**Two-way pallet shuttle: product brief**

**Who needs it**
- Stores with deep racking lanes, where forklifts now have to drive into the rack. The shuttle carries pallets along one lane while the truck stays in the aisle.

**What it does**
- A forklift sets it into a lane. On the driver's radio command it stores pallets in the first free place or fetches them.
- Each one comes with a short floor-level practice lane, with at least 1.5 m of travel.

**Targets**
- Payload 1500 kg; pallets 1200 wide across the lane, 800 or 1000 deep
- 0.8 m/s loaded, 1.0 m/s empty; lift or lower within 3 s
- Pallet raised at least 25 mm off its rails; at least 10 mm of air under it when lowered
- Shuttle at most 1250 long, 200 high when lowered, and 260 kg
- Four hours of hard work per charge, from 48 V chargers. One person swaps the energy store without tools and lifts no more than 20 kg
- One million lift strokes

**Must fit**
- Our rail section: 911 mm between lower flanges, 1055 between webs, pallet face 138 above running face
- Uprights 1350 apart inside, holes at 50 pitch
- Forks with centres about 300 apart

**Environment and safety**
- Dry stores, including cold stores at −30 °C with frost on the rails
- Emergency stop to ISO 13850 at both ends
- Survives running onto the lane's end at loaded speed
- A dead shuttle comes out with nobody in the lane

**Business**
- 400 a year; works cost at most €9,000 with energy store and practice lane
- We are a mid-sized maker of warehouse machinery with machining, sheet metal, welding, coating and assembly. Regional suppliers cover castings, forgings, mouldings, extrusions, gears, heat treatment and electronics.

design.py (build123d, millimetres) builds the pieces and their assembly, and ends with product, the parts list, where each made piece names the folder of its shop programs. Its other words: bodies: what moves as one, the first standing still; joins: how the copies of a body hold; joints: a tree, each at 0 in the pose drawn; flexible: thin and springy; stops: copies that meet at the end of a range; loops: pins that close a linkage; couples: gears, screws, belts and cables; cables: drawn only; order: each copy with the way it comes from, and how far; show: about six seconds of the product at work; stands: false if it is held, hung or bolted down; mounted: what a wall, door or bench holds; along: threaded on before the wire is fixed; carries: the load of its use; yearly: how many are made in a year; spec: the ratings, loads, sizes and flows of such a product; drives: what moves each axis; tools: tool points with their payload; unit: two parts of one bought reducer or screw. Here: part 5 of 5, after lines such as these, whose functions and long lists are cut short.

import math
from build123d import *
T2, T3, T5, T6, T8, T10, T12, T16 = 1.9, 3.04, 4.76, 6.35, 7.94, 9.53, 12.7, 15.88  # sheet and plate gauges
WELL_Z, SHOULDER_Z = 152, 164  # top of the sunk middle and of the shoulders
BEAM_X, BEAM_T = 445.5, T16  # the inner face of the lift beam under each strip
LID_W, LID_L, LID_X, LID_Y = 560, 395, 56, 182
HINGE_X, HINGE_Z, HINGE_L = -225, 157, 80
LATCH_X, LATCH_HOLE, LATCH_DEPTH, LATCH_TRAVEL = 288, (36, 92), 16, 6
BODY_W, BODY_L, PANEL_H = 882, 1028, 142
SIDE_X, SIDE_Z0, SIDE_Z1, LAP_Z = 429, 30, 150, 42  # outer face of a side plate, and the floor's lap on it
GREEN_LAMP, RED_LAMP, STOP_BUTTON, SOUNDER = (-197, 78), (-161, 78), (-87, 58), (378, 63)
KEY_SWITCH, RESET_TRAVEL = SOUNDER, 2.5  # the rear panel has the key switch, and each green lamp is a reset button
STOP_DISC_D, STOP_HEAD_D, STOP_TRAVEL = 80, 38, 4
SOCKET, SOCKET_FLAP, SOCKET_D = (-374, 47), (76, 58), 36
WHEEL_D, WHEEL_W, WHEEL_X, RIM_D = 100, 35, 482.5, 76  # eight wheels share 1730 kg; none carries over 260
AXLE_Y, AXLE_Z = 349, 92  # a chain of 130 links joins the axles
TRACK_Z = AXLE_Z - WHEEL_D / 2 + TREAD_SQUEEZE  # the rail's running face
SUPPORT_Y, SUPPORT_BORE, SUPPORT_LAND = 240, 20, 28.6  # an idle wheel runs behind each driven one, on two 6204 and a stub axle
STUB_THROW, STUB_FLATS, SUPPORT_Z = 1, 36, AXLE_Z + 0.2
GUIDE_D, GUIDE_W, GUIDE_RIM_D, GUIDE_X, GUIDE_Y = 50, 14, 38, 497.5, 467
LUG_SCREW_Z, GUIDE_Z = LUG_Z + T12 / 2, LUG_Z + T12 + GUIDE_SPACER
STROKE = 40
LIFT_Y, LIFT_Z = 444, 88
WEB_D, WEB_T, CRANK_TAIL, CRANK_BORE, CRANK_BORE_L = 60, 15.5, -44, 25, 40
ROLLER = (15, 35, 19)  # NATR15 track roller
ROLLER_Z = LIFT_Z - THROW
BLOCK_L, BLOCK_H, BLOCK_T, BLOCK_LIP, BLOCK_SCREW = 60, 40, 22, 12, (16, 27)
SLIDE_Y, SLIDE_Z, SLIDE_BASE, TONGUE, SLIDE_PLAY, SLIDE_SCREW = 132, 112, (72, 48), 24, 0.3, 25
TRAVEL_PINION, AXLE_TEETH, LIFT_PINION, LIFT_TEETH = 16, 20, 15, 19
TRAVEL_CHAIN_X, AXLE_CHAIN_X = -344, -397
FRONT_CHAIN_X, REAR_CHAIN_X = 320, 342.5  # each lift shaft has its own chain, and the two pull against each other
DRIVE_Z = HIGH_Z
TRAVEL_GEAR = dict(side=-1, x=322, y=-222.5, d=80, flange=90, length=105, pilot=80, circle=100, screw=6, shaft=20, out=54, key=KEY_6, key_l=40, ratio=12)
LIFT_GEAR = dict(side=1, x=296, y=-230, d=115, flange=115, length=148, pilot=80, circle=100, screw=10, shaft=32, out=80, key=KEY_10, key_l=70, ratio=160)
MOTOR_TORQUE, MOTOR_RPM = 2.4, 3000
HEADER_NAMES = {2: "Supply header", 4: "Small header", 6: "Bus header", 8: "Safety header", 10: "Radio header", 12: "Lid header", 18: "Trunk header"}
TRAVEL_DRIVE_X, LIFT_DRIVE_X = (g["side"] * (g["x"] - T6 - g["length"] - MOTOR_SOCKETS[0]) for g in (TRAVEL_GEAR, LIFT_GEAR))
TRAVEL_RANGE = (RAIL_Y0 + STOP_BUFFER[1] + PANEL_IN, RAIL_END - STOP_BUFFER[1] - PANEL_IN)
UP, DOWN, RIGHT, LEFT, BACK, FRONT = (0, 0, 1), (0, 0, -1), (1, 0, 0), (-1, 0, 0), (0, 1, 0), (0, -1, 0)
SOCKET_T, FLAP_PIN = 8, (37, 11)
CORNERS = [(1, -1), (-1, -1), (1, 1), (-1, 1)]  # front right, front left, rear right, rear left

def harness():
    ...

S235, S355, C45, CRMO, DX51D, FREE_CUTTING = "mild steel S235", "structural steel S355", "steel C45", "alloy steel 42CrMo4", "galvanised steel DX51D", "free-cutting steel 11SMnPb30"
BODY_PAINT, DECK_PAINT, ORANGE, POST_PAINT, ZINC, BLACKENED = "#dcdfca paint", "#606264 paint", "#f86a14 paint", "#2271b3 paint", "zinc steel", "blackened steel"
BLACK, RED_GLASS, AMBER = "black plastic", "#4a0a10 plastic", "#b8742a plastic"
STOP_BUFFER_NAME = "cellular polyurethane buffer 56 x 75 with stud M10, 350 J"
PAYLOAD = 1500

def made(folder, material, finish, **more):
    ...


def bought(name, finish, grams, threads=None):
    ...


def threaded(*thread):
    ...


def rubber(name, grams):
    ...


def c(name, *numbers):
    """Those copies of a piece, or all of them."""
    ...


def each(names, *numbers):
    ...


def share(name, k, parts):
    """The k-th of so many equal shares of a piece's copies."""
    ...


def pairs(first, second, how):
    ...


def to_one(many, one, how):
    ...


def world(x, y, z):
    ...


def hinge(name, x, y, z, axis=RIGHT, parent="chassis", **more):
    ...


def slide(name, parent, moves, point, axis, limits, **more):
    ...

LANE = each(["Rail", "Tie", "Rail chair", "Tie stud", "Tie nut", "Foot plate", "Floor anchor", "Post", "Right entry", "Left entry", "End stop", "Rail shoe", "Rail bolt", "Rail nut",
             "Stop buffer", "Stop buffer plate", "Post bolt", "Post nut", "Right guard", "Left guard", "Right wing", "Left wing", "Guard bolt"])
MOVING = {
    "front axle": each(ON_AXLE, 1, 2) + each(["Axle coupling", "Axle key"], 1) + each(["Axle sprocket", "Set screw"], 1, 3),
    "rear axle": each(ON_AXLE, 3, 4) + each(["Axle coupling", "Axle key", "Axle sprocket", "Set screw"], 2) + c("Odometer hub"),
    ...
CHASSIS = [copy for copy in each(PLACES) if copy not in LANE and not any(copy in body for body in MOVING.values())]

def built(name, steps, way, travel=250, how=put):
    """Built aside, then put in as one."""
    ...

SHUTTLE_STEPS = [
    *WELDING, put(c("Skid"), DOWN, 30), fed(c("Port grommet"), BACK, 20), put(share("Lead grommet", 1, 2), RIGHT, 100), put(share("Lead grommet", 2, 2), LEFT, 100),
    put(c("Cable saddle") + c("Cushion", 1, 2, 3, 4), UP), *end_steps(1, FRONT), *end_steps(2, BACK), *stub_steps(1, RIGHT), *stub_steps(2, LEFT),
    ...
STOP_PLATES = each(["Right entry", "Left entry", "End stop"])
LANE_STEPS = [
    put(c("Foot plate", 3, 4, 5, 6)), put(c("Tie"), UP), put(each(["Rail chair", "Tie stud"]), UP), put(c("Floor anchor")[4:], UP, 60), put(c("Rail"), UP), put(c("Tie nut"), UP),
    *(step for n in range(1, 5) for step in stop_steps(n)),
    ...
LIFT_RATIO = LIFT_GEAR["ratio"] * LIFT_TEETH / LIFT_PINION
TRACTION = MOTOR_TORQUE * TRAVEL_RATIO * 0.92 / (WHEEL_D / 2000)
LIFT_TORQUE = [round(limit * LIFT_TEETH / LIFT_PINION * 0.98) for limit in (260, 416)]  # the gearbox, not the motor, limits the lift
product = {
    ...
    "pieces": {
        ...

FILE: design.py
        "Contactor": bought("sealed DC contactor 48 V 80 A with mirror contact, coil 24 V", BLACK, 400),
        "Precharge resistor": bought("precharge resistor 47 ohm in an aluminium case, size 50", "aluminium", 35),
        "Converter": bought("DC converter 48 V to 24 V 100 W, coated against dew", "aluminium", 300),
        "Fuse holder": bought("fuse holder 58 V with fuses of 60 A and 5 A", "#c0281e plastic", 80),
        "Minus block": bought("distribution terminal block 80 A", "#27508f plastic", 90),
        "Radio": bought("radio module 433 MHz 5 V 0.5 W, coated against dew", "#8a8d90 plastic", 80),
        "Unit screw": {"bought": "ISO7045 M4x8"},
        "Hat rail": bought("top-hat rail 35 x 7.5", ZINC, 20),
        "Safety relay": bought("two-channel safety relay 24 V 2 W, 4 NO, with monitored reset and feedback loop, coated against dew", "#f5b800 plastic", 180) | {"material": "PA6"},
        "Control plate": made("control_plate", DX51D, ZINC),
        "Standoff": {"bought": "STANDOFF M3x10"},
        "Control board": made("control_board", "FR4", "green"),
        "Board screw": {"bought": "ISO7045 M3x6"},
        "Supply header": bought("Micro-Fit 3.0 header and plug, 2 ways", BLACK, 2),
        "Small header": bought("Micro-Fit 3.0 header and plug, 4 ways", BLACK, 3),
        "Bus header": bought("Micro-Fit 3.0 header and plug, 6 ways", BLACK, 4),
        "Safety header": bought("Micro-Fit 3.0 header and plug, 8 ways", BLACK, 5),
        "Radio header": bought("Micro-Fit 3.0 header and plug, 10 ways", BLACK, 6),
        "Lid header": bought("Micro-Fit 3.0 header and plug, 12 ways", BLACK, 7),
        "Trunk header": bought("Micro-Fit 3.0 header and plug, 18 ways", BLACK, 10),
        "Junction box": bought("sensor junction box, 12 ports M8, IP67", "#e0b010 plastic", 220),
        "Rescue contacts": bought("two-pole contact plate 24 V 2 A", BLACK, 45),
        "Rescue screw": {"bought": "ISO7045 M4x10"},
        "Port grommet": rubber("oblong grommet 110 x 30", 16),
        "Lead grommet": rubber("grommet 8 x 4", 1),
        "Cable saddle": bought("self-adhesive cable saddle", "white plastic", 3) | {"material": "PA6"},
        "Tie": made("tie", S235, ORANGE),
        "Rail chair": made("rail_chair", S235, ORANGE),
        "Rail": made("rail", S355, ZINC),
        "Tie stud": bought("weld stud M8 x 16", "steel", 6, [threaded(8, (0, 0, 2), UP, 14)]) | {"material": S235},
        "Tie nut": {"bought": "ISO4032 M8"},
        "Foot plate": made("foot_plate", S235, POST_PAINT),
        "Floor anchor": bought("concrete anchor M12 with washer and nut", ZINC, 45),
        "Post": made("post", S235, POST_PAINT),
        "Right entry": made("right_entry", S235, ORANGE),
        "Left entry": made("left_entry", S235, ORANGE),
        "End stop": made("end_stop", S235, ORANGE),
        "Rail shoe": made("rail_shoe", S235, ORANGE),
        "Rail bolt": {"bought": "ISO7380 M10x25"},
        "Rail nut": {"bought": "ISO4032 M10"},
        "Stop buffer": bought(STOP_BUFFER_NAME, "black rubber", 95) | {"material": "foam"},
        "Stop buffer plate": bought(STOP_BUFFER_NAME, ZINC, 65, [threaded(10, (0, 0, 0), DOWN, 12)]),
        "Right guard": made("right_guard", S235, ORANGE),
        "Left guard": made("left_guard", S235, ORANGE),
        "Right wing": made("right_wing", S235, ORANGE),
        "Left wing": made("left_wing", S235, ORANGE),
        "Guard bolt": {"bought": "ISO4017 M10x12"},
        "Post bolt": {"bought": "ISO4017 M10x30"},
        "Post nut": {"bought": "ISO4032 M10"},
    },
    "bodies": {"lane": LANE, "chassis": CHASSIS, **MOVING},
    "joins": [
        # Set screws, and all screws in shafts, cranks, housings, lugs and gearboxes, also get threadlocker
        # MIG fillets, stitched along the floor
        *to_one(each(["Side plate", "Front panel", "Rear panel", "Cross member", "Travel pad", "Lift pad", "Battery seat", "Front steady plate", "Rear steady plate", "Tow eye"]), "Floor-1", "weld"),
        *to_one(each(["Travel pad", "Lift pad"]), "Cross member-1", "weld"), ["Battery lug-1", "Cross member-3", "weld"],
        *([part, side, "weld"] for part in each(["Front panel", "Rear panel", "Cross member"]) for side in c("Side plate")),
        *pairs(each(["Right corner", "Left corner"]), ["Front panel-1", "Rear panel-1"] * 2, "weld"),
        *pairs(each(["Right corner", "Left corner"]), c("Side plate", 1, 2, 2, 1), "weld"),
        *pairs(c("Gusset"), c("Side plate") * 4, "weld"),
        *pairs(c("Gusset"), ["Right corner-1", "Left corner-1", "Left corner-2", "Right corner-2"] + each(["Front panel", "Rear panel"], 1, 1), "weld"),
        *pairs(each(["Front steady plate", "Rear steady plate"]), each(["Front panel", "Rear panel"]), "weld"),
        *pairs(each(["Front steady plate", "Rear steady plate"]), c("Cross member", 1, 3), "weld"),
        *to_one(c("Fascia"), "Deck-1", "weld"), *pairs(c("Tie stud"), c("Tie", 1, 1, 2, 2), "weld"),
        *pairs(c("Rail chair"), c("Tie", 1, 1, 1, 1, 2, 2, 2, 2), "weld"), *pairs(c("Rail chair"), c("Foot plate", 3, 3, 4, 4, 5, 5, 6, 6), "weld"),
        *pairs(c("Foot plate"), c("Post") + c("Tie", 1, 1, 2, 2), "weld"), *pairs(c("Rail shoe"), STOP_PLATES, "weld"),
        *pairs(each(["Right wing", "Left wing"]), each(["Right guard", "Left guard"]), "weld"),
        *to_one(each(["Mount stud", "Floor stud"]), "Floor-1", "press"),
        *to_one(share("Panel stud", 1, 2) + share("Clinch nut", 1, 2), "Front panel-1", "press"),
        *to_one(share("Panel stud", 2, 2) + share("Clinch nut", 2, 2), "Rear panel-1", "press"),
        *to_one(c("Standoff"), "Control plate-1", "press"), *to_one(c("Unit nut"), "Power plate-1", "press"),
        *to_one(each(["Deck stud", "Strip nut"]), "Deck-1", "press"), *to_one(c("Lead clip"), "Deck-1", "glue"),
        *to_one(c("Skid"), "Floor-1", "glue"), *pairs(c("Cushion"), c("Battery seat") + c("Cross member", 2, 3) + c("Battery bar"), "glue"), *to_one(c("Cable saddle"), "Cross member-1", "glue"),
        *pairs(c("Pane"), ["Front panel-1"] * 3 + ["Rear panel-1"] * 3, "glue"),
        *pairs(c("Corner pane"), ["Right corner-1", "Left corner-1", "Right corner-2", "Left corner-2"], "glue"),
        *pairs(c("Axle bearing inner"), c("Half axle"), "press"), *pairs(c("Crank bearing inner"), c("Crank"), "press"),
        *pairs(c("Guide bearing outer"), c("Guide hub"), "press"),
        *pairs(c("Guide tyre"), c("Guide hub"), "overmould"), *pairs(c("Stop buffer"), c("Stop buffer plate"), "glue"),  # the buffers come bonded
        *pairs(c("Half axle"), c("Axle coupling", 1, 1, 2, 2), "clamp"), *pairs(c("Steady race"), c("Lift shaft", 1, 3), "clamp"),
        *pairs(c("Motor rotor"), each(["Travel sun shaft", "Lift sun shaft"]), "clamp"), ["Odometer hub-1", "Half axle-4", "clamp"],
        *pairs(each(["Brake disc", "Encoder disc"]), c("Motor rotor") * 2, "press"),  # each has its own hub, fixed on the flat of the tail as its maker says
        ["Latch frame-1", "Lid-1", "snap"], ["Safety relay-1", "Hat rail-1", "snap"],
        *to_one(each(HEADER_NAMES.values()), "Control board-1", "solder"),
        *to_one(c("Cushion", 1, 2), "Battery-1", "rests"),
    ],
    "joints": [
        slide("travel", "lane", "chassis", (0, 0, TRACK_Z), BACK, TRAVEL_RANGE, lifts_off=True),
        hinge("front axle", 0, -AXLE_Y, AXLE_Z), hinge("rear axle", 0, AXLE_Y, AXLE_Z),
        *(hinge(f"support wheel {k}", sx * WHEEL_X, sy * SUPPORT_Y, SUPPORT_Z) for k, (sx, sy) in enumerate(CORNERS, 1)),
        hinge("travel output", TRAVEL_CHAIN_X, TRAVEL_GEAR["y"], DRIVE_Z), hinge("travel rotor", TRAVEL_DRIVE_X, TRAVEL_GEAR["y"], DRIVE_Z),
        hinge("front cranks", 0, -LIFT_Y, LIFT_Z, range=[0, 180]), hinge("rear cranks", 0, LIFT_Y, LIFT_Z),
        hinge("lift output", FRONT_CHAIN_X, LIFT_GEAR["y"], DRIVE_Z), hinge("lift rotor", LIFT_DRIVE_X, LIFT_GEAR["y"], DRIVE_Z),
        slide("lift", "chassis", "deck", (0, 0, SLIDE_Z), UP, (0, STROKE)),
        *(hinge(f"crank roller {k}", sx * (SIDE_X + WEB_T + ROLLER[2] / 2), sy * LIFT_Y, ROLLER_Z, RIGHT, "front cranks" if sy < 0 else "rear cranks") for k, (sx, sy) in enumerate(CORNERS, 1)),
        *(hinge(f"guide roller {k}", sx * GUIDE_X, sy * GUIDE_Y, GUIDE_Z, UP) for k, (sx, sy) in enumerate(CORNERS, 1)),
        hinge("lid", HINGE_X, LID_Y, HINGE_Z, FRONT, "deck", range=[0, 176], after={"latch": LATCH_TRAVEL}, holds_by=["Lid leaf-1", "Deck leaf-1"]),
        slide("latch", "lid", "latch", (LATCH_X, LID_Y, WELL_Z), LEFT, (0, LATCH_TRAVEL), holds_by=["Latch slide-1", "Latch frame-1"]),
        hinge("socket flap", -SOCKET[0], BODY_L / 2 + FLAP_PIN[1], SOCKET[1] + FLAP_PIN[0], range=[0, 147], holds_by="hand"),
        *(slide(name, "chassis", name, (way * STOP_BUTTON[0], -way * BODY_L / 2, STOP_BUTTON[1]), (0, way, 0), (0, STOP_TRAVEL), holds_by=[f"Stop head-{k}", f"Stop collar-{k}"])
          for k, name, way in ((1, "front stop", 1), (2, "rear stop", -1))),
        *(slide(name, "chassis", name, (way * GREEN_LAMP[0], -way * BODY_L / 2, GREEN_LAMP[1]), (0, way, 0), (0, RESET_TRAVEL), holds_by=[f"Reset button-{k}", f"Green lamp-{k}"])
          for k, name, way in ((1, "front reset", 1), (2, "rear reset", -1))),
        hinge("key", -KEY_SWITCH[0], BODY_L / 2, KEY_SWITCH[1], BACK, range=[0, 90], holds_by=["Key barrel-1", "Key switch-1"]),
    ],
    "stops": [
        {"joint": "travel", "at": TRAVEL_RANGE[0], "between": ["Right corner-1", "Stop buffer-1"]},
        {"joint": "travel", "at": TRAVEL_RANGE[1], "between": ["Left corner-2", "Stop buffer-3"]},
        {"joint": "lid", "at": 0, "between": ["Lid-1", "Deck-1"]},
    ],

    "loops": [{"between": ["deck", "crank roller 1"], "type": "slot", "at": world(BEAM_X + BLOCK_T / 2, -LIFT_Y, ROLLER_Z), "axis": list(RIGHT), "along": list(BACK)}],
    "couples": [
        {"follows": "front axle", "drive": "travel", "friction": True, "between": ["Tyre-1", "Rail-1"]},
        {"follows": "rear axle", "drive": "front axle", "between": ["Axle sprocket-2", "Axle sprocket-1"], "belt": "Axle chain-1", "ratio": 1},
        {"follows": "travel output", "drive": "front axle", "between": ["Travel pinion-1", "Axle sprocket-3"], "belt": "Travel chain-1", "ratio": AXLE_TEETH / TRAVEL_PINION},
        {"follows": "travel rotor", "drive": "travel output", "ratio": TRAVEL_GEAR["ratio"], "between": ["Travel sun shaft-1", "Travel output-1"], "unit": True},
        {"follows": "lift output", "drive": "front cranks", "between": ["Lift pinion-1", "Lift sprocket-1"], "belt": "Front lift chain-1", "ratio": LIFT_TEETH / LIFT_PINION},
        {"follows": "rear cranks", "drive": "lift output", "between": ["Lift sprocket-2", "Lift pinion-2"], "belt": "Rear lift chain-1", "ratio": LIFT_PINION / LIFT_TEETH},
        {"follows": "lift rotor", "drive": "lift output", "ratio": LIFT_GEAR["ratio"], "between": ["Lift sun shaft-1", "Lift output-1"], "unit": True},
    ],
    "drives": [
        {"joint": "travel", "by": ["Motor stator-1", "Motor rotor-1"], "rated": round(TRACTION), "peak": round(2.5 * TRACTION), "speed": 1000, "brake": True},  # empty; 800 with a pallet
        {"joint": "front cranks", "by": ["Motor stator-2", "Motor rotor-2"], "rated": LIFT_TORQUE[0], "peak": LIFT_TORQUE[1], "speed": round(6 * MOTOR_RPM / LIFT_RATIO), "brake": True},
    ],
    "tools": [{"on": "Deck-1", "at": world(0, 0, SHOULDER_Z + T5), "payload_kg": PAYLOAD}],
    "carries": [{"on": c("Tread strip"), "newtons": round(9.81 * PAYLOAD)}],
    "stands": False, "mounted": each(["Foot plate", "Floor anchor"]),  # the racking is anchored to the floor
    "cables": harness(),
    "order": [*LANE_STEPS, *built("shuttle", SHUTTLE_STEPS, UP, 400)],
    "show": [
        {"move": {"front cranks": 180}, "seconds": 2},
        {"move": {"travel": 1400}, "seconds": 2},
        {"move": {"front cranks": 0}, "seconds": 2},
        {"move": {"travel": 0}, "seconds": 1.5},
    ],
    "spec": {
        "grams": 364000,
        "volts": 48, "run_hours": 4,
        "ip": 20,  # an estimate for dry stores
        "hot": {"Battery-1": 45},  # the pack's heater switches off at 10 C, and its management at 45 C
        "work": [{"drive": "front cranks", "by": "motor", "out": "lift", "travel": STROKE, "newtons": round(9.81 * PAYLOAD), "rated": 1000 * LIFT_TORQUE[0]}],
    },
}
